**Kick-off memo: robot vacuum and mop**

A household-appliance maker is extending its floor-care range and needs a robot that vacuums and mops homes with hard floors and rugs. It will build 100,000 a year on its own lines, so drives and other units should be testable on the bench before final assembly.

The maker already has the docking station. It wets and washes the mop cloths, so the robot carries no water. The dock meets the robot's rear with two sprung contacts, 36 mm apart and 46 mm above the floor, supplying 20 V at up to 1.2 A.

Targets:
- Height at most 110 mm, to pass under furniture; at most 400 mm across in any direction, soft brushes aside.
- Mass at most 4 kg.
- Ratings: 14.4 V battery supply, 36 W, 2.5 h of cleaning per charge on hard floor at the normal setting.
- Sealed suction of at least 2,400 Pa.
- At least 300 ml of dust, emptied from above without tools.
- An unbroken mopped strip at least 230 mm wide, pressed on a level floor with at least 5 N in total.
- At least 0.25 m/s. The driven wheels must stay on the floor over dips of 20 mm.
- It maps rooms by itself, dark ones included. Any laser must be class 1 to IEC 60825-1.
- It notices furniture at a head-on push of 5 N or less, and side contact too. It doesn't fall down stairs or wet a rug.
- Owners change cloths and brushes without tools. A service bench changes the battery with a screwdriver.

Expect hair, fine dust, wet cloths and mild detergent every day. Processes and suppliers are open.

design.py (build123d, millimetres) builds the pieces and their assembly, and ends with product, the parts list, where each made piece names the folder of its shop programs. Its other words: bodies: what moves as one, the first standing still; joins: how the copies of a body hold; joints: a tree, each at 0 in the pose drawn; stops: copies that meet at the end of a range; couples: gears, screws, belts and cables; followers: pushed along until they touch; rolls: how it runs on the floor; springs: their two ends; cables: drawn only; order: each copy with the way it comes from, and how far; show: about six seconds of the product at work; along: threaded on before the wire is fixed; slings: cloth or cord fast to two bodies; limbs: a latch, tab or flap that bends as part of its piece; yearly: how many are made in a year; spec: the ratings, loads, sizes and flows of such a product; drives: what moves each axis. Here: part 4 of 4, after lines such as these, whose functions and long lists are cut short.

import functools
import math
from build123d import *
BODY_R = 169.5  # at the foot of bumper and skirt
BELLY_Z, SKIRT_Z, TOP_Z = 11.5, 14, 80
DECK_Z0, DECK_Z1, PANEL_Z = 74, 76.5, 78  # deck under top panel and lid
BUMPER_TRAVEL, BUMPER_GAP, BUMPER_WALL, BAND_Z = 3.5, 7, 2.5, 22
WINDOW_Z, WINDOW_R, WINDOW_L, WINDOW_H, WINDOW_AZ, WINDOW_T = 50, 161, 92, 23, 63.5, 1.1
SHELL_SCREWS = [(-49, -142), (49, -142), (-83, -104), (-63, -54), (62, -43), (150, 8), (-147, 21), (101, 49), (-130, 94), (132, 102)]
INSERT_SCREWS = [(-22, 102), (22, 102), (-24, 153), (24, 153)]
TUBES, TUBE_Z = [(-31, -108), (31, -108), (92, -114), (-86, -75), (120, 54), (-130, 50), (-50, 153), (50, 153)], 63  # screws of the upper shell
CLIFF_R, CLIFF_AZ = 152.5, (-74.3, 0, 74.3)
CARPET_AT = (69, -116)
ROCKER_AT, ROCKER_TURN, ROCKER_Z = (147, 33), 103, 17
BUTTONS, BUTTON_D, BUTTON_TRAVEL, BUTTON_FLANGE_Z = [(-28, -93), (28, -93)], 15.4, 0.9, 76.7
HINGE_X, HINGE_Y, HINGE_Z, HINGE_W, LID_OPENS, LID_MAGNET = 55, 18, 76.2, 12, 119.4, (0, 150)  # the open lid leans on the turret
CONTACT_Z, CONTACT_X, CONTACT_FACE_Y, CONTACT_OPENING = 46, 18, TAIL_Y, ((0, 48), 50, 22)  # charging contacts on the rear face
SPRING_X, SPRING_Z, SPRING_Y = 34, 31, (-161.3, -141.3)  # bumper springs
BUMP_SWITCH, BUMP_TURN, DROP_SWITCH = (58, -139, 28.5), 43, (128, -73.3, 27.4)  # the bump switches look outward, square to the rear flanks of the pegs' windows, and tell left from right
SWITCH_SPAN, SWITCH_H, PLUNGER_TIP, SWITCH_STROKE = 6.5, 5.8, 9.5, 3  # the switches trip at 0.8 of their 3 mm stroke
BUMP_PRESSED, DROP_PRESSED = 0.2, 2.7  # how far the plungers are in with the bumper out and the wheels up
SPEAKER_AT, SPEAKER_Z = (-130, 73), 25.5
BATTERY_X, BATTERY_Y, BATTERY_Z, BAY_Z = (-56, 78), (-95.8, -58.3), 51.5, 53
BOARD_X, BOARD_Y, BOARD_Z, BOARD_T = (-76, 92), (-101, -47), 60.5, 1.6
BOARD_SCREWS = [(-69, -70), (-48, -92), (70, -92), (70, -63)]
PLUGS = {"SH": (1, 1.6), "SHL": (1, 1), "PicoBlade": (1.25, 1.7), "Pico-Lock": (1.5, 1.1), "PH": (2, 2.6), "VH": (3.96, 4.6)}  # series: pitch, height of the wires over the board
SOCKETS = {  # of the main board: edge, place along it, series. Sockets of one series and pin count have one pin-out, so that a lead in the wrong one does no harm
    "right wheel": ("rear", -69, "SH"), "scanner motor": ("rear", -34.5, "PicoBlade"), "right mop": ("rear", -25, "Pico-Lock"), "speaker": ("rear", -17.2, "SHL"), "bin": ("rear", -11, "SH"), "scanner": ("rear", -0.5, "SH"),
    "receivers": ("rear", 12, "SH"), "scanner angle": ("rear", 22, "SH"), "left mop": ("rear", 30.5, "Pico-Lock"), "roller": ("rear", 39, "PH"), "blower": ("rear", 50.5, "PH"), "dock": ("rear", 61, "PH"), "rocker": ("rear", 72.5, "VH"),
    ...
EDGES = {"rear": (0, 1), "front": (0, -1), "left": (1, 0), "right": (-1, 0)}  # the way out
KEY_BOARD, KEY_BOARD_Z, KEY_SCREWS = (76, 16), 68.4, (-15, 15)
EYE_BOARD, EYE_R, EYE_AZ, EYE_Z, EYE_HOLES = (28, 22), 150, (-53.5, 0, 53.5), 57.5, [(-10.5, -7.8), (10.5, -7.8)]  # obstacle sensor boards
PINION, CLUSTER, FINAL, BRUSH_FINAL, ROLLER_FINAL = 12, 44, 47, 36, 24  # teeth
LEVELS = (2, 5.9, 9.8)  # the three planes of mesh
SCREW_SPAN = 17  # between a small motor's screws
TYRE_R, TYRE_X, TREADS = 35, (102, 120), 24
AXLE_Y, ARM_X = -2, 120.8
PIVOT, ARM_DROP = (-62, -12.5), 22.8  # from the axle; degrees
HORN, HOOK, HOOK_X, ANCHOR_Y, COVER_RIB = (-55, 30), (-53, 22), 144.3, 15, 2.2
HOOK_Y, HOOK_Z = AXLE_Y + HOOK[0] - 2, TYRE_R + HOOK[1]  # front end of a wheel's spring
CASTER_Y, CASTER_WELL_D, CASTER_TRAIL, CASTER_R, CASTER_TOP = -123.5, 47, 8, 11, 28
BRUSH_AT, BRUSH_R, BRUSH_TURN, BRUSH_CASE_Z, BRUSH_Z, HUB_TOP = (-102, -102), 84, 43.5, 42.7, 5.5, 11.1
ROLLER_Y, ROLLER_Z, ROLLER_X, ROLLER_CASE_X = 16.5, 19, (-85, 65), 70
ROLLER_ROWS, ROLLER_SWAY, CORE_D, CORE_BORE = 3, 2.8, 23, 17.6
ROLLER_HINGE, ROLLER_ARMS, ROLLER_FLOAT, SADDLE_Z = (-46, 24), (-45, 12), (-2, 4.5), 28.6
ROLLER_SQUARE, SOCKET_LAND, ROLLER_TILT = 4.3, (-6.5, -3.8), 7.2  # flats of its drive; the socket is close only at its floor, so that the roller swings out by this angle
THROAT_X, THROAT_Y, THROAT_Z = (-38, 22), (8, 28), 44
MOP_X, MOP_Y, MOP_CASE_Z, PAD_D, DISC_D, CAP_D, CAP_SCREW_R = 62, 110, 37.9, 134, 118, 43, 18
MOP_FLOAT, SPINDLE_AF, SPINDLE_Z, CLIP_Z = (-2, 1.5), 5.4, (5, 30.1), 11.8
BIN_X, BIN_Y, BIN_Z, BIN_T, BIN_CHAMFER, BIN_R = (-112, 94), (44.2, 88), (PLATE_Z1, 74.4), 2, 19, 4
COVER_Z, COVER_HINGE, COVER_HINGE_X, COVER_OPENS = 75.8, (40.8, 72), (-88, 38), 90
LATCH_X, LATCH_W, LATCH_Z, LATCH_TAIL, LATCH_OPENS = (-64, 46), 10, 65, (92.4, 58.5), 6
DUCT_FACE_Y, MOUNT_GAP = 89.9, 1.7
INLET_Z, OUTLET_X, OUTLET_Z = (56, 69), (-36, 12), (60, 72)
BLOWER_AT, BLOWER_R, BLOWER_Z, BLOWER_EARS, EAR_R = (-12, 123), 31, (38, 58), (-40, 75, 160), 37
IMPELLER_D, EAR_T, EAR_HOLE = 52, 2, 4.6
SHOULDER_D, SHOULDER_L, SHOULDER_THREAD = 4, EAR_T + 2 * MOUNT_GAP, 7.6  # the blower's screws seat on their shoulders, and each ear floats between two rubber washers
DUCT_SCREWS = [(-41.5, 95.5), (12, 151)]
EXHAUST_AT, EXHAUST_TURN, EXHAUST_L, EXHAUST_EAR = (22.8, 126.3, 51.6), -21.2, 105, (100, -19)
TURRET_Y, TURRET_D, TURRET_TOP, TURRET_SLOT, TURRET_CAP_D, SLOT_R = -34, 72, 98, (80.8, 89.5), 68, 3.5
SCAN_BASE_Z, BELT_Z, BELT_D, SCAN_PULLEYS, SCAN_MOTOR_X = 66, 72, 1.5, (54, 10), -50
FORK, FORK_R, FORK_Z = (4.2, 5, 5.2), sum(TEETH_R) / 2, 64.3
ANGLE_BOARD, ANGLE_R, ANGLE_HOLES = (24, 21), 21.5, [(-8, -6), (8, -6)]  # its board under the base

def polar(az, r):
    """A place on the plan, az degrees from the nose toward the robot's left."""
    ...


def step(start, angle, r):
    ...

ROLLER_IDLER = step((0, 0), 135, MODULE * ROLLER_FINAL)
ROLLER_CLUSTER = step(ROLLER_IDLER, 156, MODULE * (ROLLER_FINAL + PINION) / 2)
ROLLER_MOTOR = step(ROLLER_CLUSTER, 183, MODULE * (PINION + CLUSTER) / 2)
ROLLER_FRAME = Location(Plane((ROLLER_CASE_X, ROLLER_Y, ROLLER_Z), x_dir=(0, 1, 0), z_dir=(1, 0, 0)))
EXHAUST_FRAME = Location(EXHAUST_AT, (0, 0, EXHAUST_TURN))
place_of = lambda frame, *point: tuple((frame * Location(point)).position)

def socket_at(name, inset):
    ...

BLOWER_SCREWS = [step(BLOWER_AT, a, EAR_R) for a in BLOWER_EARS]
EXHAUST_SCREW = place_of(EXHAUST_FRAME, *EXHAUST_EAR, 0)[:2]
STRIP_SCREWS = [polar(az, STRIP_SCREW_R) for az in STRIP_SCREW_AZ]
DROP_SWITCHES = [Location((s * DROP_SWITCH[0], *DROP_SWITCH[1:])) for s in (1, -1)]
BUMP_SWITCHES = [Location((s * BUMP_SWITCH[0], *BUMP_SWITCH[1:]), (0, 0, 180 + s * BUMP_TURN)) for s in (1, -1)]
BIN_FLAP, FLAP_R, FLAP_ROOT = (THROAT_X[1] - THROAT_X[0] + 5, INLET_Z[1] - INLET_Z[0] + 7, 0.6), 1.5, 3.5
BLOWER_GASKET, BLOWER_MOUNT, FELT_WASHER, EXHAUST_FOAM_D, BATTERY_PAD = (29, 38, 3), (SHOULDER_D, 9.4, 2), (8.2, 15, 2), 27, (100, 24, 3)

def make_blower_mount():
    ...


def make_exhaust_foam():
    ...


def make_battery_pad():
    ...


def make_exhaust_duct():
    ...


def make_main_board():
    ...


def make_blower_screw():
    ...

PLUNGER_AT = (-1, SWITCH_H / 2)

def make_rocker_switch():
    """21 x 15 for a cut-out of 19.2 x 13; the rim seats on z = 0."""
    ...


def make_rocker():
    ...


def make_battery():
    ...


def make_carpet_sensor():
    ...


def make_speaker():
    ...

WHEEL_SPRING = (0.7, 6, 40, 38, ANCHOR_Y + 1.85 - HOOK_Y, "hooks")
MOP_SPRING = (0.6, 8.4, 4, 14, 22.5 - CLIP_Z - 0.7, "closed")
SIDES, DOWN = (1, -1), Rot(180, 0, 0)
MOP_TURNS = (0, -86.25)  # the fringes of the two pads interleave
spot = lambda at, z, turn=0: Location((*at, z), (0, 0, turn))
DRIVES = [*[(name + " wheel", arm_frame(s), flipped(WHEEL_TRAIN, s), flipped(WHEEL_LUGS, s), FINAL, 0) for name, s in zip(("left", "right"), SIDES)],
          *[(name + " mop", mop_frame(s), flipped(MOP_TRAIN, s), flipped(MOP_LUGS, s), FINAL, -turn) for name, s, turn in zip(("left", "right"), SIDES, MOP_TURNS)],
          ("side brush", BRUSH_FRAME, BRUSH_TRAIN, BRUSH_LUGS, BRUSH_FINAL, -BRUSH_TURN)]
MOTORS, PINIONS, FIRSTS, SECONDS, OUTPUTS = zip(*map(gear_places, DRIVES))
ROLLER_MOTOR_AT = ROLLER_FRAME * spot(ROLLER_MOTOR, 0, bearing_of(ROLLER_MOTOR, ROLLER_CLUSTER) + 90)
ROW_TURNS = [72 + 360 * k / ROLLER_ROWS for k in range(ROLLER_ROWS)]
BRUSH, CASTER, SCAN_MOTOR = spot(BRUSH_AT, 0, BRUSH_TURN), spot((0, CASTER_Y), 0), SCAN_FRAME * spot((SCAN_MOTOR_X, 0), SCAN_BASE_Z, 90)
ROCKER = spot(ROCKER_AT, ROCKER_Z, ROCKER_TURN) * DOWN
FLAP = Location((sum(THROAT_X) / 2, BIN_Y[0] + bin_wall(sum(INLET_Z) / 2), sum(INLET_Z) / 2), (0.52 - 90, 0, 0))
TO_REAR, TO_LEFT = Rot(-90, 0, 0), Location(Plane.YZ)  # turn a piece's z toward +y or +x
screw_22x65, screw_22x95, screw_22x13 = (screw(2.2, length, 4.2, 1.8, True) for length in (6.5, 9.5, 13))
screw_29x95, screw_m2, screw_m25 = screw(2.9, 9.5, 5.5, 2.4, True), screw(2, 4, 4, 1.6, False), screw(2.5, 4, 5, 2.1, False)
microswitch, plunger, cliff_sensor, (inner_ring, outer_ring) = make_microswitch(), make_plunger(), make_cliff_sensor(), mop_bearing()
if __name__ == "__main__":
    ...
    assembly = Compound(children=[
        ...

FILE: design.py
        *[spot(p, BLOWER_Z[0] + dz + (MOUNT_GAP - BLOWER_MOUNT[2]) / 2) * make_blower_mount() for dz in (-MOUNT_GAP, EAR_T) for p in BLOWER_SCREWS],  # Blower mount
        *[spot(p, BLOWER_Z[0] - MOUNT_GAP + SHOULDER_L) * make_blower_screw() for p in BLOWER_SCREWS],  # Blower screw
        EXHAUST_FRAME * make_exhaust_duct(),  # Exhaust duct-1

        EXHAUST_FRAME * Pos(EXHAUST_L - 12, 0, 0) * TO_LEFT * make_exhaust_foam(),  # Exhaust foam-1
        *[p * screw_29x95 for p in [spot(EXHAUST_SCREW, EXHAUST_AT[2] + 1), *[spot(p, OUTLET_Z[0] + 1.6) for p in DUCT_SCREWS]]],  # Duct screw
        # electrics
        spot((0, 0), BOARD_Z) * make_main_board(),  # Main board-1
        *[spot(p, BOARD_Z + BOARD_T) * screw_22x65 for p in BOARD_SCREWS],  # Board screw
        Location() * make_battery(),  # Battery-1
        spot((sum(BATTERY_X) / 2, sum(BATTERY_Y) / 2), BAY_Z - 2) * make_battery_pad(),  # Battery pad-1
        *[spot(polar(az, CLIFF_R), 0, az) * cliff_sensor for az in CLIFF_AZ],  # Cliff sensor
        spot(CARPET_AT, 0) * make_carpet_sensor(),  # Carpet sensor-1
        spot(SPEAKER_AT, SPEAKER_Z) * make_speaker(),  # Speaker-1
        ROCKER * make_rocker_switch(),  # Rocker switch-1
        ROCKER * make_rocker(),  # Rocker-1
    ])


# ================================================================ the product
GREY, TOP_GREY, PALE, BLACK, ORANGE = "#b5afae plastic", "#beb6b4 paint", "#d3d1d4 plastic", "#1e1e20 plastic", "#e2502a plastic"
MADE = {  # material and finish: pieces
    ("ABS", GREY): ["Upper shell", "Bumper"],
    ("PC-ABS", GREY): ["Turret guard"],
    ("ABS", TOP_GREY): ["Top panel"],
    ("ABS", "#e0dcd9 paint"): ["Bin lid"],
    ("ABS", PALE): ["Bottom shell", "Bumper strip", "Roller guard", "Mop disc", "Mop cap", "Hinge arm"],
    ("ABS", "#45454c plastic"): ["Rear insert"],
    ("ABS", BLACK): ["Chassis", "Scanner base", "Left arm case", "Right arm case", "Left arm cover", "Right arm cover", "Left mop case", "Right mop case", "Left mop cover", "Right mop cover",
                     "Brush case", "Brush cover", "Wheel", "Left wheel housing", "Right wheel housing", "Roller housing", "Pivot cap", "Roller case", "Roller cover", "Bearing cap",
                     "Suction duct", "Duct cover", "Exhaust duct", "Sensor hood"],
    ("ABS", ORANGE): ["Scanner rotor", "Scanner hood", "Roller core", "Roller drive end", "Roller idle end"],
    ("ABS", "clear"): ["Dust bin", "Bin cover"],
    ("PC", "#d2cbc9 plastic"): ["Button"],
    ("PC", "#08080a plastic"): ["Front window", "Left window", "Right window", "Contact panel"],  # black to the eye, clear to infrared
    ("acetal (POM)", "white plastic"): ["Pinion", "Roller pinion", "Second cluster", "Idler gear"],
    ("acetal (POM)", ORANGE): ["Scanner pulley"],
    ("acetal (POM)", BLACK): ["Caster roller", "Brush hub"],
    ("PA6", "#e6dfc8 plastic"): ["First cluster", "Wheel gear", "Mop gear", "Brush gear", "Roller gear"],
    ("PA6", BLACK): ["Caster fork"],
    ("TPE", "black rubber"): ["Tyre", "Side brush"],
    ("TPU", "#e2502a rubber"): ["Roller blade"],
    ("rubber EPDM", "black rubber"): ["Duct elbow", "Guard lip", "Blower mount", "Bin flap"],
    ("foam", "dark grey foam"): ["Outlet gasket", "Filter gasket", "Blower gasket", "Exhaust foam", "Battery pad", "Cover gasket"],
    ("felt", "grey felt"): ["Felt washer"],
    ("fabric", "white fabric"): ["Pad backing", "Hook tape"],
    ("stainless steel 430", "stainless steel"): ["Wheel axle", "Mop spindle", "Caster stem", "Rear fitting"],
    ("spring steel", "zinc steel"): ["Wheel spring"],
    ("stainless steel 304", "stainless steel"): ["Mop spring", "Bumper spring"],
    ("aluminium 5052-H32", "#c9c1b4 brushed aluminium"): ["Turret cap"],
    ("brass C260", "gold"): ["Charging contact"],
    ("FR4", "green"): ["Main board", "Button board", "Sensor board", "Angle board"]}
STANDARD = {
    "TAPPING 2.9x9.5": ["Shell screw", "Tube screw", "Drive screw", "Duct screw"], "TAPPING 2.2x9.5": ["Scanner screw", "Sensor screw"], "TAPPING 2.2x13": ["Switch screw"],
    "TAPPING 2.2x6.5": ["Panel screw", "Board screw", "Small board screw", "Strip screw", "Rotor screw", "Case screw", "Mop cap screw", "Pivot cap screw", "Roller case screw", "Angle board screw"],
    "ISO7045 M2x4": ["Motor screw", "Scanner motor screw"], "ISO7045 M2.5x4": ["Roller motor screw"],  # with a locking patch on the thread
    "ISO2338 2x16": ["Gear pin"], "ISO2338 2x12": ["Cluster pin"], "ORING 3.2x0.8": ["Caster ring"],
    "DIN6799 5": ["Mop clip"], "MAGNET 8x2": ["Mop magnet"], "MAGNET 6x2": ["Bin magnet", "Lid magnet"], "BEARING 6804": ["Scanner bearing inner", "Scanner bearing outer"]}
WET = {name: {"material": "stainless steel 304", "finish": "stainless steel"} for name in ("Mop cap screw", "Mop clip")}


def unit(name, material, finish, grams, **more):
    return {"bought": name, "material": material, "finish": finish, "grams": grams, **more}


def motor(piece, name, grams, span=SCREW_SPAN, thread=(2, 0.4)):
    holes = [{"male": False, "d": thread[0], "pitch": thread[1], "from": [x, 0, 0], "to": [x, 0, -3]} for x in (-span / 2, span / 2)]
    name += ", knurled shaft"
    return {piece: unit(name, "steel", "zinc steel", grams, threads=holes), piece + " shaft": unit(name, "steel", "steel", 0.3)}


bush = lambda size, grams: unit("sintered bronze bush " + size, "sintered bronze SINT-A50, oil-soaked", "bronze, brass-coloured", grams)
MICROSWITCH, TACT, ROCKER_NAME = "long-stroke microswitch, 0.1 A, 0.5 N, trips at 0.8 of 3 mm", "SMD soft-dome tact switch 6 x 6, 5 high, 1.6 N, makes at 0.5 of 1.3 mm", "snap-in rocker switch KCD1, 1-pole, 6 A"
BLOWER, MOP_BEARING = "brushless blower motor 14.4 V 20 W with volute and driver, 23000 rpm, 2700 Pa", "sealed ball bearing 6701-2RS, 12 x 18 x 4"
UNITS = {
    **motor("Wheel motor", "brushed DC motor RK-370, 12 V 3 W, 5600 rpm, with magnetic encoder", 58),
    **motor("Mop motor", "brushed DC motor RK-370, 12 V 5 W, 7500 rpm", 52),
    **motor("Brush motor", "brushed DC motor RF-500, 12 V 1 W, 6200 rpm", 45),
    **motor("Roller motor", "brushed DC motor RS-385, 12 V 10 W, 9500 rpm", 75.2, 16, (2.5, 0.45)),
    **motor("Scanner motor", "brushed DC motor RF-300, 6 V 0.3 W, 5000 rpm", 21.6),
    "Blower": unit(BLOWER, "PBT", BLACK, 165), "Impeller": unit(BLOWER, "PBT", "white plastic", 25),
    "Blower screw": unit("thread-forming shoulder screw for fan mounts 2.9 x 13, shoulder 4 x 5.4, head 7.5", "steel", "zinc steel", 1.5,
                         threads=[{"male": True, "d": 2.9, "pitch": -1.1, "from": [0, 0, -SHOULDER_L], "to": [0, 0, -SHOULDER_L - SHOULDER_THREAD]}]),
    "Battery": unit("lithium-ion battery pack 14.4 V 5000 mAh, 4S2P 18650, with protection board, thermistor and socket", "lithium cells in shrink sleeve", "blue plastic", 400),
    "Laser module": unit("laser triangulation ranging module 5 V 1 W, class 1, with receiving coil and infrared sender", "PC", BLACK, 22),
    "Scanner link": unit("inductive power and infrared data link module 5 V", "FR4 and copper", "copper", 6),
    "Scanner fork": unit("slotted photo-interrupter EE-SX1103, 2 mm slot, 3.3 V", "PBT", BLACK, 0.2),
    "Scanner belt": unit("round drive belt 1.5 mm, endless, 200 long", "polyurethane", "orange", 0.4, flexible=True),
    **{piece: unit(f"steel pin {size}, knurled over the third of its length that is pressed in", "steel", "zinc steel", grams)
       for piece, size, grams in (("Caster pin", "2 x 30", 0.7), ("Arm pin", "3 x 36", 2), ("Housing pin", "3 x 12", 0.7), ("Roller pin", "3 x 12", 0.7), ("Idler pin", "3 x 10", 0.55), ("Cover pin", "2 x 12", 0.3))},
    "Wheel bush": bush("5 x 9 x 5", 1.45), "Brush bush": bush("8 x 12 x 8", 3.3), "Drive bush": bush("6 x 10 x 6", 2), "Cap bush": bush("3 x 6 x 4", 0.55),
    "Mop bearing inner": unit(MOP_BEARING, "steel", "steel", 1.1), "Mop bearing outer": unit(MOP_BEARING, "steel", "steel", 2),
    "Microswitch": unit(MICROSWITCH, "pbt", "black plastic", 0.5), "Switch plunger": unit(MICROSWITCH, "pbt", "red plastic", 0.01),
    "Tact switch": unit(TACT, "pa6", "black plastic", 0.25), "Tact stem": unit(TACT, "pom", "grey plastic", 0.03),
    "Rocker switch": unit(ROCKER_NAME, "pa66", "#55555a plastic", 2.8), "Rocker": unit(ROCKER_NAME, "pa66", "#55555a plastic", 0.9),
    "Cliff sensor": unit("infrared cliff sensor module 3.3 V", "PC", "#70727c plastic", 2.5),
    "Carpet sensor": unit("ultrasonic carpet sensor module 300 kHz 3.3 V, in its rubber sleeve", "aluminium and rubber", "light grey", 3),
    "Dock receiver": unit("infrared receiver module 38 kHz 3.3 V", "epoxy", "black plastic", 0.4), "Bin sensor": unit("reed switch in a case 14 x 3 x 3", "glass and epoxy", "black plastic", 0.3),
    "Speaker": unit("film-cone speaker 28 mm, 8 ohm, 0.5 W", "steel", "zinc steel", 6),
    "Filter": unit("pleated filter cassette E11, 84 x 44 x 10", "paper", "white", 12),
    "Chenille": unit("microfibre chenille cloth, ring 134", "fabric", "#6b6b6b fabric", 22),
    "Bristle bundle": unit("bundle of nylon bristles 0.15, 60 long", "nylon", "black plastic", 0.4, flexible=True),
    "Bristle row": unit("strip brush of nylon bristles, 150 long", "nylon", "black plastic", 3, flexible=True)}
PIECES = {**{name: {"folder": name.lower().replace(" ", "_"), "material": material, "finish": finish} for (material, finish), names in MADE.items() for name in names},
          **{name: {"bought": size, **WET.get(name, {})} for size, names in STANDARD.items() for name in names}, **UNITS}


def copies(name, count, first=1):
    return [f"{name}-{k}" for k in range(first, first + count)]


def put(names, way=None, travel=30, **more):
    """A step of the assembly: what is put, and the side that it comes from."""
    return {"put": [names] if isinstance(names, str) else names, **({"from": list(way), "travel": travel} if way else {}), **more}


def group(name, steps, way, travel=30, **more):
    return [{"group": name, "steps": steps}, put("@" + name, way, travel, **more)]


def hinge(name, on, at, axis, moves=None, **more):
    return {"name": name, "type": "hinge", "on": on, "moves": moves or name, "at": list(at), "axis": list(axis), **more}


def slide(name, on, at, axis, span, **more):
    return {"name": name, "type": "slide", "on": on, "moves": name, "at": list(at), "axis": list(axis), "range": list(span), **more}


def mesh(follows, drive, ratio, follower, driver):
    return {"follows": follows, "drive": drive, "ratio": ratio, "between": [follower, driver]}


UP, UNDER, LEFT, RIGHT, FRONT, REAR = (0, 0, 1), (0, 0, -1), (1, 0, 0), (-1, 0, 0), (0, -1, 0), (0, 1, 0)
bodies, joints, couples, joins, stops, followers, springs, drives, bench = {"frame": []}, [], [], [], [], [], [], [], {}

# The three-stage drives: case, cover, motor, output wheel, carrier; rated and peak N m, degrees a second
TRAINS = [("Left arm case-1", "Left arm cover-1", "Wheel motor-1", "Wheel gear-1", "left arm", 0.2, 0.6, 490), ("Right arm case-1", "Right arm cover-1", "Wheel motor-2", "Wheel gear-2", "right arm", 0.2, 0.6, 490),
          ("Left mop case-1", "Left mop cover-1", "Mop motor-1", "Mop gear-1", "frame", 0.3, 0.5, 720), ("Right mop case-1", "Right mop cover-1", "Mop motor-2", "Mop gear-2", "frame", 0.3, 0.5, 720),
          ("Brush case-1", "Brush cover-1", "Brush motor-1", "Brush gear-1", "frame", 0.04, 0.18, 840)]
for k, ((name, frame, axes, _, final, _), (case, cover, can, output, carrier, rated, peak, speed)) in enumerate(zip(DRIVES, TRAINS), 1):
    rotor, pins, axis = can.replace("-", " shaft-"), copies("Gear pin", 2, 2 * k - 1), LEFT if "wheel" in name else UP
    stages, gears = [name + " motor", name + " first gear", name + " second gear", name], [f"Pinion-{k}", f"First cluster-{k}", f"Second cluster-{k}", output]
    bodies |= {stage: [gear] for stage, gear in zip(stages, gears)}
    bodies[stages[0]].append(rotor)
    if carrier != "frame":
        bodies[carrier] = [case, cover, can, *pins, *copies("Motor screw", 2, 2 * k - 1), *copies("Case screw", 3, 3 * k - 2), *copies("Wheel bush", 2, 2 * k - 1)]
        joints.append(hinge(carrier, "frame", (frame.position.X, AXLE_Y + PIVOT[0], TYRE_R + PIVOT[1]), RIGHT, range=[0, ARM_DROP], lifted=True))
    joints += [hinge(stage, carrier, place_of(frame, *p, LEVELS[1]), axis) for stage, p in zip(stages[::-1], axes[::-1])]
    couples += [mesh(stages[n], stages[n + 1], -teeth / PINION, gears[n], gears[n + 1]) for n, teeth in ((2, final), (1, CLUSTER), (0, CLUSTER))]
    joins += [[gears[0], rotor, "press"], *[[p, case, "press"] for p in pins]]
    drives.append({"joint": name, "by": [can, rotor], "rated": rated, "peak": peak, "speed": speed})
    opening = [round(v) for v in Plane(frame).z_dir]
    bench[name] = [put(case), put(pins, opening), put([can, rotor], [-v for v in opening]), put(copies("Motor screw", 2, 2 * k - 1), opening), *[put(gear, opening) for gear in gears[:3]]]

order = [put("Chassis-1"), *[put([f"Microswitch-{k}", f"Switch plunger-{k}"], UP) for k in (3, 4)], put(copies("Switch screw", 4, 5), UP)]

# caster
bodies |= {"caster": ["Caster fork-1", "Caster stem-1", "Caster ring-1", "Caster pin-1"], "caster roller": ["Caster roller-1"]}
joints += [hinge("caster", "frame", (0, CASTER_Y, CASTER_TOP), UP), hinge("caster roller", "caster", (0, CASTER_Y + CASTER_TRAIL, CASTER_R), LEFT)]
joins += [["Caster stem-1", "Caster fork-1", "press"], ["Caster pin-1", "Caster fork-1", "press"]]
caster = group("caster", [put("Caster fork-1"), put("Caster stem-1", UNDER, 45), put("Caster ring-1", UP), put("Caster roller-1", UNDER), put("Caster pin-1", LEFT, 40)], UNDER, 45)

# roller unit
ROLLER_STAGES = [("roller", (0, 0), "Roller gear-1"), ("roller idler", ROLLER_IDLER, "Idler gear-1"), ("roller cluster", ROLLER_CLUSTER, "First cluster-6"), ("roller motor", ROLLER_MOTOR, "Roller pinion-1")]
bodies |= {"roller housing": ["Roller housing-1", *copies("Housing pin", 2), "Roller case-1", "Roller cover-1", *copies("Roller case screw", 5), "Roller motor-1", *copies("Roller motor screw", 2),
                              "Cluster pin-1", "Idler pin-1", "Drive bush-1", "Bearing cap-1", "Cap bush-1", "Roller guard-1", "Guard lip-1"], **{name: [gear] for name, _, gear in ROLLER_STAGES}}
ROWS = copies("Bristle row", ROLLER_ROWS) + copies("Roller blade", ROLLER_ROWS)
bodies["roller"] += ["Roller core-1", *ROWS, "Roller drive end-1", "Roller idle end-1", "Roller pin-1"]
bodies["roller motor"].append("Roller motor shaft-1")
joints += [hinge("roller housing", "frame", (0, *ROLLER_HINGE), LEFT, range=list(ROLLER_FLOAT), holds_by="load", lifted=True),  # the floor carries it
           *[hinge(name, "roller housing", place_of(ROLLER_FRAME, *p, 0), LEFT) for name, p, _ in ROLLER_STAGES]]
couples += [mesh(b[0], a[0], ratio, b[2], a[2]) for a, b, ratio in zip(ROLLER_STAGES, ROLLER_STAGES[1:], (-1, -ROLLER_FINAL / PINION, -CLUSTER / PINION))]
stops += [{"joint": "roller housing", "at": ROLLER_FLOAT[0], "between": ["Roller housing-1", "Chassis-1"]}, {"joint": "roller housing", "at": ROLLER_FLOAT[1], "between": ["Roller housing-1", "Upper shell-1"]}]
drives.append({"joint": "roller", "by": ["Roller motor-1", "Roller motor shaft-1"], "rated": 0.055, "peak": 0.12, "speed": 7200})
joins += [*[[p, "Roller case-1", "press"] for p in ("Cluster pin-1", "Idler pin-1", "Drive bush-1")], ["Roller pinion-1", "Roller motor shaft-1", "press"], ["Cap bush-1", "Bearing cap-1", "press"],
          *[[p, "Roller housing-1", "press"] for p in copies("Housing pin", 2)], *[[p, "Roller core-1", "glue"] for p in ("Roller drive end-1", "Roller idle end-1")],
          ["Roller pin-1", "Roller idle end-1", "press"], *[[p, "Roller core-1", "glue"] for p in ROWS],
          ["Roller guard-1", "Roller housing-1", "snap"], ["Guard lip-1", "Roller guard-1", "glue"]]
row_ways = [(0, *step((0, 0), turn + lag, 1)) for lag in (0, -60) for turn in ROW_TURNS]
roller = [put("Roller core-1"), *[put(p, way) for p, way in zip(ROWS, row_ways)], put("Roller drive end-1", LEFT), put("Roller idle end-1", RIGHT),
          put("Roller pin-1", RIGHT), *group("bearing cap", [put("Bearing cap-1"), put("Cap bush-1", LEFT)], RIGHT)]
roller_drive = [put("Roller case-1"), put(["Drive bush-1", "Cluster pin-1", "Idler pin-1"], LEFT), put(["Roller motor-1", "Roller motor shaft-1"], RIGHT), put(copies("Roller motor screw", 2), LEFT),
                *[put(p, LEFT) for p in ("Roller gear-1", "Idler gear-1", "First cluster-6", "Roller pinion-1", "Roller cover-1")], put(copies("Roller case screw", 3), LEFT)]
order += [*group("roller unit", [put("Roller housing-1"), put(copies("Housing pin", 2), LEFT, 14), *group("roller drive", roller_drive, LEFT, 60),
                                 put(copies("Roller case screw", 2, 4), LEFT)], UP, 80), put(copies("Pivot cap", 2), UP, 60), put(copies("Pivot cap screw", 4), UP, 60)]

# wheel modules
for k, (name, s) in enumerate(zip(("left", "right"), SIDES), 1):
    housing, (case, cover, *_), outward, inward = f"{name.title()} wheel housing-1", TRAINS[k - 1], (s, 0, 0), (-s, 0, 0)
    bodies[name + " wheel"] += [f"Wheel axle-{k}", f"Wheel-{k}", f"Tyre-{k}"]
    bodies[name + " drop switch"] = [f"Switch plunger-{k}"]
    joints.append(slide(name + " drop switch", "frame", place_of(DROP_SWITCHES[k - 1], PLUNGER_AT[0], 5, PLUNGER_AT[1]), REAR, (DROP_PRESSED - SWITCH_STROKE, DROP_PRESSED)))
    followers.append({"joint": name + " drop switch", "between": [f"Switch plunger-{k}", case], "toward": 1})
    stops += [{"joint": name + " arm", "at": 0, "between": [case, housing]}, {"joint": name + " arm", "at": ARM_DROP, "between": [cover, housing]}]
    springs.append({"copy": f"Wheel spring-{k}", "from": [name + " arm", [s * HOOK_X, HOOK_Y, HOOK_Z]], "to": ["frame", [s * HOOK_X, HOOK_Y + WHEEL_SPRING[4], HOOK_Z]]})
    joins += [[f"Wheel-{k}", f"Wheel axle-{k}", "press"], [f"Tyre-{k}", f"Wheel-{k}", "overmould"], *[[p, case, "press"] for p in copies("Wheel bush", 2, 2 * k - 1)],
              [f"Arm pin-{k}", housing, "press"]]
    arm = [*bench[name + " wheel"][:1], put(f"Wheel bush-{2 * k - 1}", inward), put(f"Wheel bush-{2 * k}", outward), *bench[name + " wheel"][1:], put(f"Wheel gear-{k}", outward), put(f"Wheel axle-{k}", outward, 40),
           *group(name + " wheel", [put(f"Wheel-{k}"), put(f"Tyre-{k}", inward)], inward), put(cover, outward), put(copies("Case screw", 3, 3 * k - 2), outward)]
    module = [put(housing), *group(name + " arm", arm, None, path=[[0, 6.1, -3.5], [0, 0, -80]]), put(f"Arm pin-{k}", outward, 45), put(f"Wheel spring-{k}", UP)]
    # the module is held back against its abutment while its screws are driven
    order += [*group(name + " wheel module", module, UP, 90), put(copies("Drive screw", 4, 4 * k - 3), UNDER),
              put([f"Microswitch-{k}", f"Switch plunger-{k}"], FRONT), put(copies("Switch screw", 2, 2 * k - 1), UP, 50)]

# mop drives and discs
mop_discs = []
for k, (name, s) in enumerate(zip(("left", "right"), SIDES), 1):
    cover, at, inner, outer = TRAINS[k + 1][1], (s * MOP_X, MOP_Y), copies("Mop bearing inner", 2, 2 * k - 1), copies("Mop bearing outer", 2, 2 * k - 1)
    bodies[name + " mop"] += inner
    bodies[name + " mop float"] = [f"{p}-{k}" for p in ("Mop spindle", "Mop clip", "Mop disc", "Mop magnet", "Mop cap", "Hook tape", "Pad backing", "Chenille")] + copies("Mop cap screw", 3, 3 * k - 2)
    joints.append(slide(name + " mop float", name + " mop", (*at, 25), UP, MOP_FLOAT, lifted=True))
    stops += [{"joint": name + " mop float", "at": end, "between": [f"{p}-{k}", f"Mop gear-{k}"]} for end, p in zip(MOP_FLOAT, ("Mop spindle", "Mop clip"))]
    springs.append({"copy": f"Mop spring-{k}", "from": [name + " mop float", [*at, CLIP_Z + 0.7]], "to": [name + " mop", [*at, CLIP_Z + 0.7 + MOP_SPRING[4]]]})
    joins += [[inner[1], f"Mop gear-{k}", "press"], *[[p, cover, "press"] for p in outer], [f"Mop clip-{k}", f"Mop spindle-{k}", "snap"], [f"Mop magnet-{k}", f"Mop spindle-{k}", "magnet"],
              [f"Chenille-{k}", f"Pad backing-{k}", "sew"], [f"Hook tape-{k}", f"Mop disc-{k}", "glue"]]
    joins.append([f"Pad backing-{k}", f"Hook tape-{k}", "sew"])
    output = [put(cover), *[put(list(pair), way) for *pair, way in zip(inner, outer, (UNDER, UP))], put(f"Mop gear-{k}", UP), put(f"Mop spindle-{k}", UP, 40), put(f"Mop spring-{k}", UNDER), put(f"Mop clip-{k}", (*step((0, 0), 180 + MOP_TURNS[k - 1], 1), 0), 14)]
    order += [*group(name + " mop drive", [*bench[name + " mop"], *group(name + " mop output", output, UNDER), put(copies("Case screw", 3, 3 * k + 4), UNDER)], UP, 90), put(copies("Drive screw", 3, 3 * k + 6), UNDER)]
    mop_discs += group(name + " mop disc", [put(f"Mop disc-{k}"), put([f"Mop magnet-{k}", f"Hook tape-{k}"], UNDER), put(f"Mop cap-{k}", UNDER), put(copies("Mop cap screw", 3, 3 * k - 2), UNDER),
                                            *group(name + " pad", [put(f"Pad backing-{k}"), put(f"Chenille-{k}", UNDER)], UNDER)], UNDER)

# side brush
bodies["side brush"] += ["Side brush-1", "Brush hub-1", *copies("Bristle bundle", 3), "Felt washer-1"]
joins += [["Brush bush-1", "Brush cover-1", "press"], ["Brush hub-1", "Brush gear-1", "snap"], *[["Side brush-1", p, "overmould"] for p in ("Brush hub-1", *copies("Bristle bundle", 3))]]
order += [*group("brush drive", [*bench["side brush"], put("Brush gear-1", UNDER), *group("brush cover", [put("Brush cover-1"), put("Brush bush-1", UP)], UNDER, 40), put(copies("Case screw", 3, 13), UNDER)], UP, 90),
          put(copies("Drive screw", 3, 15), UNDER)]
side_brush = [put("Side brush-1"), put("Brush hub-1", UP), *[put(p, (*polar(BRUSH_TURN + 120 * k, 1), 0), 15) for k, p in enumerate(copies("Bristle bundle", 3))]]

# air path
bodies |= {"impeller": ["Impeller-1"], "bin": ["Dust bin-1", "Bin flap-1", "Filter-1", "Filter gasket-1", "Bin magnet-1"], "bin cover": ["Bin cover-1", "Cover gasket-1", *copies("Cover pin", 2)]}
# the bin stays down by its weight, its two seals and the lid over it; a hand lifts it out
joints += [hinge("impeller", "frame", (*BLOWER_AT, BLOWER_Z[0]), UP), slide("bin", "frame", (0, sum(BIN_Y) / 2, BIN_Z[0]), UP, (0, 65), comes_out=True, holds_by="hand", after={"lid": LID_OPENS})]
LATCHES = ("right latch", "left latch")
joints.append(hinge("bin cover", "bin", (sum(BIN_X) / 2, *COVER_HINGE), LEFT, range=[0, COVER_OPENS], holds_by=["Bin cover-1", "Dust bin-1"], after={"lid": LID_OPENS, "bin": 65, **dict.fromkeys(LATCHES, LATCH_OPENS)}))
limbs = [*[{"name": name, "of": "Bin cover-1", "box": [[x - LATCH_W, BIN_Y[1], LATCH_TAIL[1] - 1], [x + LATCH_W, LATCH_TAIL[0] + 1, COVER_Z - 0.1]], "at": [x, BIN_Y[1] + 2, COVER_Z], "axis": list(LEFT), "range": [0, LATCH_OPENS],
            "after": {"lid": LID_OPENS, "bin": 65}} for name, x in zip(LATCHES, LATCH_X)],
         {"name": "bin flap", "of": "Bin flap-1", "box": [[-BIN_FLAP[0], FLAP_ROOT - BIN_FLAP[1] / 2, -1], [BIN_FLAP[0], BIN_FLAP[1], 2]], "at": list(place_of(FLAP, 0, FLAP_ROOT - BIN_FLAP[1] / 2, BIN_FLAP[2] / 2)), "axis": list(LEFT), "range": [0, 65]}]
stops += [{"joint": "bin", "at": 0, "between": ["Dust bin-1", "Chassis-1"]}, {"joint": "bin cover", "at": 0, "between": ["Cover gasket-1", "Dust bin-1"]}, {"joint": "bin cover", "at": COVER_OPENS, "between": ["Bin cover-1", "Dust bin-1"]}]
drives.append({"joint": "impeller", "by": ["Blower-1", "Impeller-1"], "rated": 0.008, "peak": 0.015, "speed": 138000})
joins += [["Exhaust foam-1", "Exhaust duct-1", "press"], ["Duct cover-1", "Suction duct-1", "weld"], ["Outlet gasket-1", "Suction duct-1", "glue"], ["Blower gasket-1", "Suction duct-1", "glue"],
          *[[p, "Bin cover-1", "press"] for p in copies("Cover pin", 2)], ["Cover gasket-1", "Bin cover-1", "glue"], ["Bin flap-1", "Dust bin-1", "glue"], ["Duct elbow-1", "Roller housing-1", "snap"],
          ["Filter gasket-1", "Filter-1", "glue"], ["Bin magnet-1", "Dust bin-1", "glue"], ["Bin sensor-1", "Chassis-1", "glue"]]
exhaust_way = (*step((0, 0), EXHAUST_TURN, 1), 0)
order += [put("Duct elbow-1", UP, 50), put(copies("Blower mount", 3), UP, 50),
          *group("blower", [put(["Blower-1", "Impeller-1"]), put("Exhaust duct-1", exhaust_way), put("Exhaust foam-1", exhaust_way)], UP, 70),
          put(copies("Blower mount", 3, 4), UP, 50), put([*copies("Blower screw", 3), "Duct screw-1"], UP, 50),
          *group("suction duct", [put("Suction duct-1"), put("Duct cover-1", UP), put("Outlet gasket-1", FRONT), put("Blower gasket-1", UNDER)], UP), put(copies("Duct screw", 2, 2), UP),
          *group("bin", [put("Dust bin-1"), put("Bin magnet-1", UP), put("Bin flap-1", UP), *group("filter", [put("Filter-1"), put("Filter gasket-1", REAR)], UP, 50),
                         *group("bin cover", [put("Bin cover-1"), put("Cover gasket-1", UNDER)], None, path=[[0, 0.92, 0], [0, 0, 40]]), put("Cover pin-1", RIGHT, 14), put("Cover pin-2", LEFT, 14)], UP, 70),
          put(["Bin sensor-1", "Speaker-1"], UP, 60)]

# main board
joins += [["Speaker-1", "Chassis-1", "glue"], ["Battery pad-1", "Chassis-1", "glue"]]
joins += [["Carpet sensor-1", "Chassis-1", "press"], *[[p, "Chassis-1", "snap"] for p in copies("Cliff sensor", 3)]]
# the floor sensors' leads go up through their pockets and are plugged in while the board lies open; so are those of battery and rocker, whose loops then hang out below
order += [put([*copies("Cliff sensor", 3), "Carpet sensor-1"], UNDER, 50), put("Main board-1", UP), put(copies("Board screw", 4), UP)]

# upper shell with scanner, buttons and lid
bodies |= {"scanner": ["Scanner rotor-1", "Scanner bearing outer-1", "Laser module-1", "Scanner hood-1", *copies("Rotor screw", 5)], "scanner motor": ["Scanner motor shaft-1", "Scanner pulley-1"],
           "lid": ["Bin lid-1", "Lid magnet-1", *copies("Hinge arm", 2)]}
joints += [hinge("scanner", "frame", (0, TURRET_Y, BELT_Z), UP), hinge("scanner motor", "frame", (SCAN_MOTOR_X, TURRET_Y, BELT_Z), UP), hinge("lid", "frame", (0, HINGE_Y, HINGE_Z), LEFT, range=[0, LID_OPENS], holds_by=copies("Lid magnet", 2))]
couples.append({"follows": "scanner motor", "drive": "scanner", "between": ["Scanner rotor-1", "Scanner pulley-1"], "belt": "Scanner belt-1"})
stops += [{"joint": "lid", "at": 0, "between": ["Bin lid-1", "Upper shell-1"]}, {"joint": "lid", "at": LID_OPENS, "between": ["Bin lid-1", "Turret guard-1"]}]
drives.append({"joint": "scanner", "by": ["Scanner motor-1", "Scanner motor shaft-1"], "rated": 0.003, "peak": 0.007, "speed": 1800})
for k, (name, at) in enumerate(zip(("start", "home"), BUTTONS), 1):
    bodies |= {name + " button": [f"Button-{k}"], name + " switch": [f"Tact stem-{k}"]}
    joints += [slide(name + " button", "frame", (*at, TOP_Z), UNDER, (0, BUTTON_TRAVEL), holds_by=[f"Tact stem-{k}", f"Button-{k}"]), slide(name + " switch", "frame", (*at, DECK_Z0), UNDER, (0, BUTTON_TRAVEL))]
    followers.append({"joint": name + " switch", "between": [f"Tact stem-{k}", f"Button-{k}"], "toward": -1})
    stops += [{"joint": name + " button", "at": end, "between": [f"Button-{k}", p]} for end, p in ((0, "Top panel-1"), (BUTTON_TRAVEL, "Upper shell-1"))]
    joins += [[f"Tact switch-{k}", "Button board-1", "solder"], [f"Hinge arm-{k}", "Bin lid-1", "weld"], [f"Charging contact-{k}", "Contact panel-1", "glue"], [f"Dock receiver-{k}", "Contact panel-1", "glue"]]
joins += [["Turret cap-1", "Turret guard-1", "glue"], ["Scanner link-1", "Scanner base-1", "glue"], ["Scanner fork-1", "Angle board-1", "solder"], ["Scanner bearing inner-1", "Scanner base-1", "glue"], ["Scanner bearing outer-1", "Scanner rotor-1", "glue"],
          ["Scanner pulley-1", "Scanner motor shaft-1", "press"], ["Lid magnet-1", "Bin lid-1", "glue"], ["Lid magnet-2", "Upper shell-1", "glue"], ["Contact panel-1", "Upper shell-1", "glue"],
          ["Top panel-1", "Upper shell-1", "snap"]]
scanner = [put("Scanner base-1"), put("Scanner link-1", UP), put(["Scanner bearing inner-1", "Scanner bearing outer-1"], UP), put(["Scanner motor-1", "Scanner motor shaft-1"], UNDER), put(copies("Scanner motor screw", 2), UP),
           *group("angle board", [put("Angle board-1"), put("Scanner fork-1", UP)], UNDER), put(copies("Angle board screw", 2), UNDER),
           put(["Scanner rotor-1", "Scanner pulley-1"], UP), put("Scanner belt-1", in_place="wound"), put("Laser module-1", UP), put(copies("Rotor screw", 2), UP), put("Scanner hood-1", UP), put(copies("Rotor screw", 3, 3), UP)]
upper = [put("Upper shell-1"), put("Lid magnet-2", UP), *group("button board", [put("Button board-1"), *[put([f"Tact switch-{k}", f"Tact stem-{k}"], UP) for k in (1, 2)]], UNDER),
         put(copies("Small board screw", 2), UNDER), put(copies("Sensor board", 3), UNDER), put(copies("Sensor hood", 3), UNDER), put(copies("Sensor screw", 6), UNDER),
         *group("contact panel", [put("Contact panel-1"), put(copies("Charging contact", 2), REAR), put(copies("Dock receiver", 2), FRONT)], REAR)]
# the lid is welded to its arms beforehand, and stands open while the top panel and its screws go in
order += [*group("upper shell", upper, UP, 90), put(copies("Tube screw", len(TUBES)), UNDER, 70),
          *group("scanner", scanner, UP, 50), *group("turret", [put("Turret guard-1"), put("Turret cap-1", UP)], UP), put(copies("Scanner screw", 4), UP), put(copies("Button", 2), UP),
          put(copies("Hinge arm", 2), UP), put("Top panel-1", UP), put(copies("Panel screw", 2), UP), *group("lid", [put("Bin lid-1"), put("Lid magnet-1", UNDER)], UP)]

# bumper
WINDOWS = ["Front window-1", "Left window-1", "Right window-1"]
bodies["bumper"] = ["Bumper-1", *WINDOWS, "Bumper strip-1", *copies("Strip screw", len(STRIP_SCREWS))]
# the joint is its way straight back; its pegs also let it float aside, to the corners of BUMPER_WAYS, where the nearer switch is pressed as far as by a hit from ahead
joints.append(slide("bumper", "frame", (0, -BODY_R, WINDOW_Z), REAR, (0, BUMPER_TRAVEL)))
stops += [{"joint": "bumper", "at": end, "between": ["Bumper strip-1", "Bottom shell-1"]} for end in (0, BUMPER_TRAVEL)]
joins += [[p, "Bumper-1", "glue"] for p in WINDOWS]
for k, (name, s) in enumerate(zip(("left", "right"), SIDES), 1):
    bodies[name + " bump switch"] = [f"Switch plunger-{k + 2}"]
    joints.append(slide(name + " bump switch", "frame", place_of(BUMP_SWITCHES[k - 1], PLUNGER_AT[0], 5, PLUNGER_AT[1]), (*polar(s * BUMP_TURN, -1), 0), (-BUMP_PRESSED, SWITCH_STROKE - BUMP_PRESSED)))
    followers.append({"joint": name + " bump switch", "between": [f"Switch plunger-{k + 2}", "Bumper-1"], "toward": -1})
    springs.append({"copy": f"Bumper spring-{k}", "from": ["bumper", [s * SPRING_X, SPRING_Y[0], SPRING_Z]], "to": ["frame", [s * SPRING_X, SPRING_Y[1], SPRING_Z]]})
order += [put(copies("Bumper spring", 2), FRONT), *group("bumper", [put("Bumper-1"), *[put(p, way) for p, way in zip(WINDOWS, (FRONT, LEFT, RIGHT))]], FRONT, 180)]

# underside
bodies["power switch"] = ["Rocker-1"]
joints.append(hinge("power switch", "frame", place_of(ROCKER, 0, 0, 1), (*step((0, 0), ROCKER_TURN + 90, 1), 0), range=[0, 20], holds_by=["Rocker switch-1", "Rocker-1"]))
joins += [["Rocker switch-1", "Bottom shell-1", "snap"], ["Rear fitting-1", "Rear insert-1", "press"]]
order += [put("Battery pad-1", UNDER, 50), put("Battery-1", UNDER, 50),
          *group("bottom shell", [put("Bottom shell-1"), put(["Rocker switch-1", "Rocker-1"], UNDER)], UNDER, 50), *group("rear insert", [put("Rear insert-1"), put("Rear fitting-1", UNDER)], UNDER),
          put(copies("Shell screw", len(SHELL_SCREWS + INSERT_SCREWS)), UNDER), put("Bumper strip-1", UNDER), put(copies("Strip screw", len(STRIP_SCREWS)), UNDER),
          *group("roller", roller, None, turn={"at": [ROLLER_X[1] + sum(SOCKET_LAND) / 2 + 0.25, ROLLER_Y, ROLLER_Z], "axis": list(FRONT), "angle": ROLLER_TILT}, path=[[-6.8, 0, -0.86], [0, 0, -50]]),  # as the user changes it
          *group("guard", [put("Roller guard-1"), put("Guard lip-1", UNDER)], UNDER, 40), *caster, put("Felt washer-1", UNDER), *group("side brush", side_brush, UNDER), *mop_discs]


def core(d, colour, points, out, body="frame"):
    """A wire that leaves its first point toward out; its last point lies on the body named."""
    runs = [(b - a).normalized() for a, b in zip(points, points[1:])]
    headings = [out, *[(a + b).normalized() for a, b in zip(runs, runs[1:])], runs[-1]]
    return {"d": d, "finish": colour + " plastic", "through": [["frame" if p is not points[-1] else body, [round(v, 2) for v in p], [round(v, 3) for v in h]] for p, h in zip(points, headings)]}

def mouth(socket, beside=0):
    """Where a lead leaves its plug, and which way."""
    edge, _, series = SOCKETS[socket]
    x, y = socket_at(socket, -5.8 if series == "VH" else 1)
    return Vector(x + beside, y, BOARD_Z + BOARD_T + PLUGS[series][1]), Vector(EDGES[edge])


def lead(socket, d, colour, *way, ends=((), ()), body="frame", beside=0):
    """Two strands side by side from a socket of the main board; at the end they may part to two terminals."""
    start, out = mouth(socket, beside)
    points, side, strands = [start, *map(Vector, way)], out.cross(Vector(UP)), ([], [])
    for point, before, after in zip(points, [start - out, *points], [*points[1:], points[-1]]):
        run = out if point is start else (after - before).normalized()
        side = (side - run * side.dot(run)).normalized()
        for strand, s in zip(strands, SIDES):
            strand.append(point + side * (s * d / 2))
    ends = sorted(([Vector(p) for p in end] for end in ends), key=lambda end: -side.dot((end[0] - points[-1]).normalized()) if end else 0)
    return [core(d, shade, strand + end, out, body) for strand, end, shade in zip(strands, ends, (colour, "black"))]


def tags(motor, x, z, round_by):
    """The ways to a motor's two terminals; the further one is reached round its rear boss."""
    return [place_of(motor, x, 0, z)], [place_of(motor, 0, round_by, z), place_of(motor, -x, 0, z)]


def sided(side, *way):
    return [(side * x, y, z) for x, y, z in way]


def left_lane(x, z, y):
    """Along the wheel housing, over its rounded rear at y, and past the bin's well."""
    return [(x, -12, z), (x + 1, y - 14, z), (x + 6, y - 3, z), (x + 13, y + 8, z), (x + 14, 62, z)]


def right_lane(k):
    """Behind the scanner's motor, over the right wheel housing and past the bin's well."""
    z = 71.5 - 2.4 * k
    return [(-26 + 6 * k, -32, 62), (-42 + 2 * k, -14 + 3 * k, 61), (-80, -4, z - 8), (-92, 14, z - 1), (-98, 32, z), (-113, 38, z), (-119, 52, z)]


eye = lambda az, r: (*polar(az, r), EYE_Z - BOARD_T - 1.6)
cliff = lambda az: [(*polar(az, CLIFF_R), z) for z in (31, 27)]
round_housing = [(116, -94, 47), (130, -86, 42), (143.4, -73.4, 42), (147, -56, 42), (147, -44, 38)]

# Rails: the pack gives 14.4 V (12 to 16.8), 6 A at most, through a fuse and the rocker switch, which cuts every drive. A buck converter, fed through diodes from the pack or the dock,
# makes 5 V, 2 A, for the speaker and, through a switch, the scanner; a regulator makes 3.3 V, 1 A, for the Linux module (maps, routes, radio), the controller, gyro and sensors.
# The dock's 20 V, 1.2 A, reach the pack through a diode and a charger chip that works without the controller: 0.1 A into a flat pack, 1 A up to 16.8 V, off at 0.1 A or when the thermistor says so.
# Wheel motors: a bridge each that limits them to 1 A, leads "left wheel" and "right wheel" with the encoders. Mop motors (1 A peak), roller motor (2 A) and side brush motor (0.5 A stalled):
# a low-side switch, a shunt that shows a jam and a resettable fuse each. Scanner motor (0.2 A): a low-side switch. Their leads have their names.
# Blower (1.6 A): its own driver, lead "blower" with speed and tacho lines. Ranging module: 5 V and data over the link, lead "scanner". Its angle, zero and speed: the fork, lead "scanner angle".
# Drop, bump and bin switches, buttons, cliff, carpet and obstacle sensors and dock receivers: inputs of the controller, leads of their names.
leads = [
    lead("battery", 1.9, "red", (103, -87, 64.2), (104, -85.5, 56), (103, -90, 44), (100, -99, 34), (91, -103, 33), (86, -97, 43), (88, -88, 49), (93.5, -81, 42), (90, -79, 30), (BATTERY_X[1] - 2, -79, 28)),
    lead("rocker", 1.8, "red", (78, -30, 69), (92, -14, 71.6), (95, 16, 71.6), (103, 29, 71.6), (122, 36, 70), (133, 45, 61), (136, 54, 46), (143, 60, 37), (150, 55, 47), (149, 45, 59), (146, 35, 56),
         ends=[[place_of(ROCKER, x, 0, z) for z in (-26, -20)] for x in (-3.5, 3.5)]),
    [core(1.3, colour, [start, *map(Vector, [(65 + s, -32, 67), *left_lane(88 + s, 71.5, 35 - s), (92 + s, 98 + s, 71.5), (55, 138 + s, 68), *way, (s * CONTACT_X, 163.5, 52.3), (s * CONTACT_X, CONTACT_FACE_Y - 5.5, 52)])], out)
     for s, colour, way in ((1, "red", [(26, 153, 57)]), (-1, "black", [(24, 151, 68), (4, 158, 63), (-13, 157.5, 55.5)])) for start, out in [mouth("dock", s)]],
    *[lead("receivers", 0.7, "yellow", (17 + s, -34, 63), (48, -22 - s, 63.5), (80, -17 - s, 66), (89 + s, 0, 68), (90 + s, 20, 68), (95 + s, 34 - s, 68), (102 + s, 44, 68), (103 + s, 62, 68), (90 + s, 97, 68),
           (50, 134 + s, 66), *way, (s * 6, 165, 49.5), (s * 6, CONTACT_FACE_Y - 5.8, 49.5), beside=s) for s, way in ((1, [(22, 158, 62), (9, 160, 52.5)]), (-1, [(19, 158, 65), (-2, 160.5, 54)]))],
    lead("blower", 1.3, "blue", (54, -33, 66.5), (64, -20, 67), (79, -6, 64), (88, 18, 64), (94, 34, 64), (100.5, 46, 64), (99, 70, 64), (76, 95, 66), (42, 97, 56), (26, 104, 36), (12, 115, 30), (1.5, 116.5, 30)),
    lead("left mop", 1, "white", (34, -39, 64), (60, -28, 61), (86, -24, 64), (94, -4, 66), (95, 20, 67.5), (102, 32, 68), (108, 46, 69), (108, 80, 70), (105, 104, 71), ends=tags(MOTORS[2], -8, -33, 6)),
    lead("right mop", 1, "white", *right_lane(0), (-118, 86, 71.5), (-110, 106, 71.5), ends=tags(MOTORS[3], 8, -33, 6)),
    lead("speaker", 0.8, "white", *right_lane(1), (-122.5, 62, 62), (-122, 63, 40), (-122, 63, SPEAKER_Z)),
    lead("bin", 0.8, "green", *right_lane(2), (-118, 86, 65), (-111, 94, 62), (-100, 92.5, 60), (-92, 91.7, 60)),
    lead("roller", 1.2, "red", (37, -37, 61), (28, -30, 57), (25, -28, 51), ends=tags(ROLLER_MOTOR_AT, 9.2, -42.8, 7), body="roller housing"),
    lead("brush", 0.8, "white", (-59.6, -105.4, 64.6), ends=tags(MOTORS[4], 10.7, -22, -7)),
    lead("scanner motor", 0.8, "white", (-32, -42, 60), (-27, -41, 46), (-22, -30, 36), (-22, -17, 42), (-29, -20, 49), (-38, -28, 50.4), ends=tags(SCAN_MOTOR, 8, -14.8, -6)),
    lead("scanner", 0.8, "blue", (0, -43, 60), (0, -41, 44), (0, -30, 35), (0, -21, 44), (0, -32, 57), (0, TURRET_Y, 64), (0, TURRET_Y, SCAN_BASE_Z + 1.8)),
    lead("scanner angle", 0.7, "yellow", (21, -41, 61), (15, -36, 57), (6, -33, 58), (2.5, -28, 60.6), (0, TURRET_Y + ANGLE_R - ANGLE_BOARD[1] / 2 + 1, FORK_Z - BOARD_T - 1.6)),
    lead("buttons", 0.7, "green", (0, -112, 62), (0, -128, 61), (0, -134, 66), (0, -128, 71), (0, -100, KEY_BOARD_Z + BOARD_T + 1.4)),
    lead("carpet", 0.9, "grey", (59.5, -110, 61), (67, -116, 46), (*CARPET_AT, 30), (*CARPET_AT, 24)),
    lead("front eye", 0.9, "yellow", (9, -115, 61), eye(0, 131), eye(0, 140)),
    lead("left eye", 0.9, "yellow", (97, -75, 61), eye(EYE_AZ[2], 132), eye(EYE_AZ[2], 140)),
    lead("right eye", 0.9, "yellow", (-90, -84, 61), (-99, -81, 56), eye(EYE_AZ[0], 133), eye(EYE_AZ[0], 140)),
    lead("front cliff", 0.9, "grey", (-11, -115, 60), (-7, -138, 46), (-1, -150, 38), *cliff(0)),
    lead("left cliff", 0.9, "grey", (85, -106, 61), (98, -104, 49), *round_housing, *cliff(CLIFF_AZ[2])),
    lead("right cliff", 0.9, "grey", (-90, -94, 58), (-104, -95, 52), *sided(-1, *round_housing), *cliff(CLIFF_AZ[0]))]
for name, s, switch in zip(("left", "right"), SIDES, BUMP_SWITCHES):
    x = abs(SOCKETS[name + " wheel"][1])
    leads += [lead(name + " wheel", 1.3, "orange", *sided(s, (x + 3, -37, 61), (87, -28.5, 54), (88.5, -27, 46), (88.5, -33, 40), (88.5, -42.4, 39)), body=name + " arm"),
              lead(name + " drop", 0.8, "green", *sided(s, (95, -64, 62), (97, -72, 55), (104, -77, 42), (116, -81.5, 32)), ends=[sided(s, (122.9, -78.5, 30.3)), sided(s, (124, -82.5, 30.3), (128, -78.5, 30.3))]),
              lead(name + " bump", 0.8, "green", *sided(s, (21, -112, 61), (28, -127, 50), (42, -134, 39), (48, -137, 35)),
                   ends=[[place_of(switch, s * 5.3, -3.4, 2.9)], [place_of(switch, s * 5, -5, 7), place_of(switch, 0, -4.5, 3.6)]])]
cables = [strand for strands in leads for strand in strands]

product = {
    "name": "Robot vacuum and mop", "yearly": 100000, "pieces": PIECES, "bodies": bodies, "joins": joins, "joints": joints, "stops": stops, "couples": couples, "followers": followers,
    "limbs": limbs, "springs": springs, "drives": drives, "cables": cables, "order": order,
    "slings": [["Duct elbow-1", "roller housing", "frame"]],
    "rolls": {"along": list(FRONT), "wheels": [["left wheel", "Tyre-1"], ["right wheel", "Tyre-2"], ["caster roller", "Caster roller-1"]]},
    "show": [{"move": {"roll": 250, "scanner": 720, "side brush": 540, "roller": 1440, "left mop": 360, "right mop": -360, "impeller": -1440}, "seconds": 3, "steady": True},
             {"move": {"bumper": BUMPER_TRAVEL, "scanner": 810}, "seconds": 0.4},
             {"move": {"bumper": 0, "roll": 150, "scanner": 1080, "caster": 180}, "seconds": 1.2},
             {"move": {"lid": LID_OPENS}, "seconds": 1}, {"move": {"bin": 60}, "seconds": 0.8}],
    "spec": {"size": [340.6, 352.8, 98], "grams": 3480, "volts": 14.4, "watts": 36, "run_hours": 2.5,
             "flows": [{"of": "air", "in": [sum(THROAT_X) / 2, sum(THROAT_Y) / 2, THROAT_Z], "out": list(place_of(EXHAUST_FRAME, EXHAUST_L - 16, 0, 0)), "open": {"bin flap": 65}}]}}
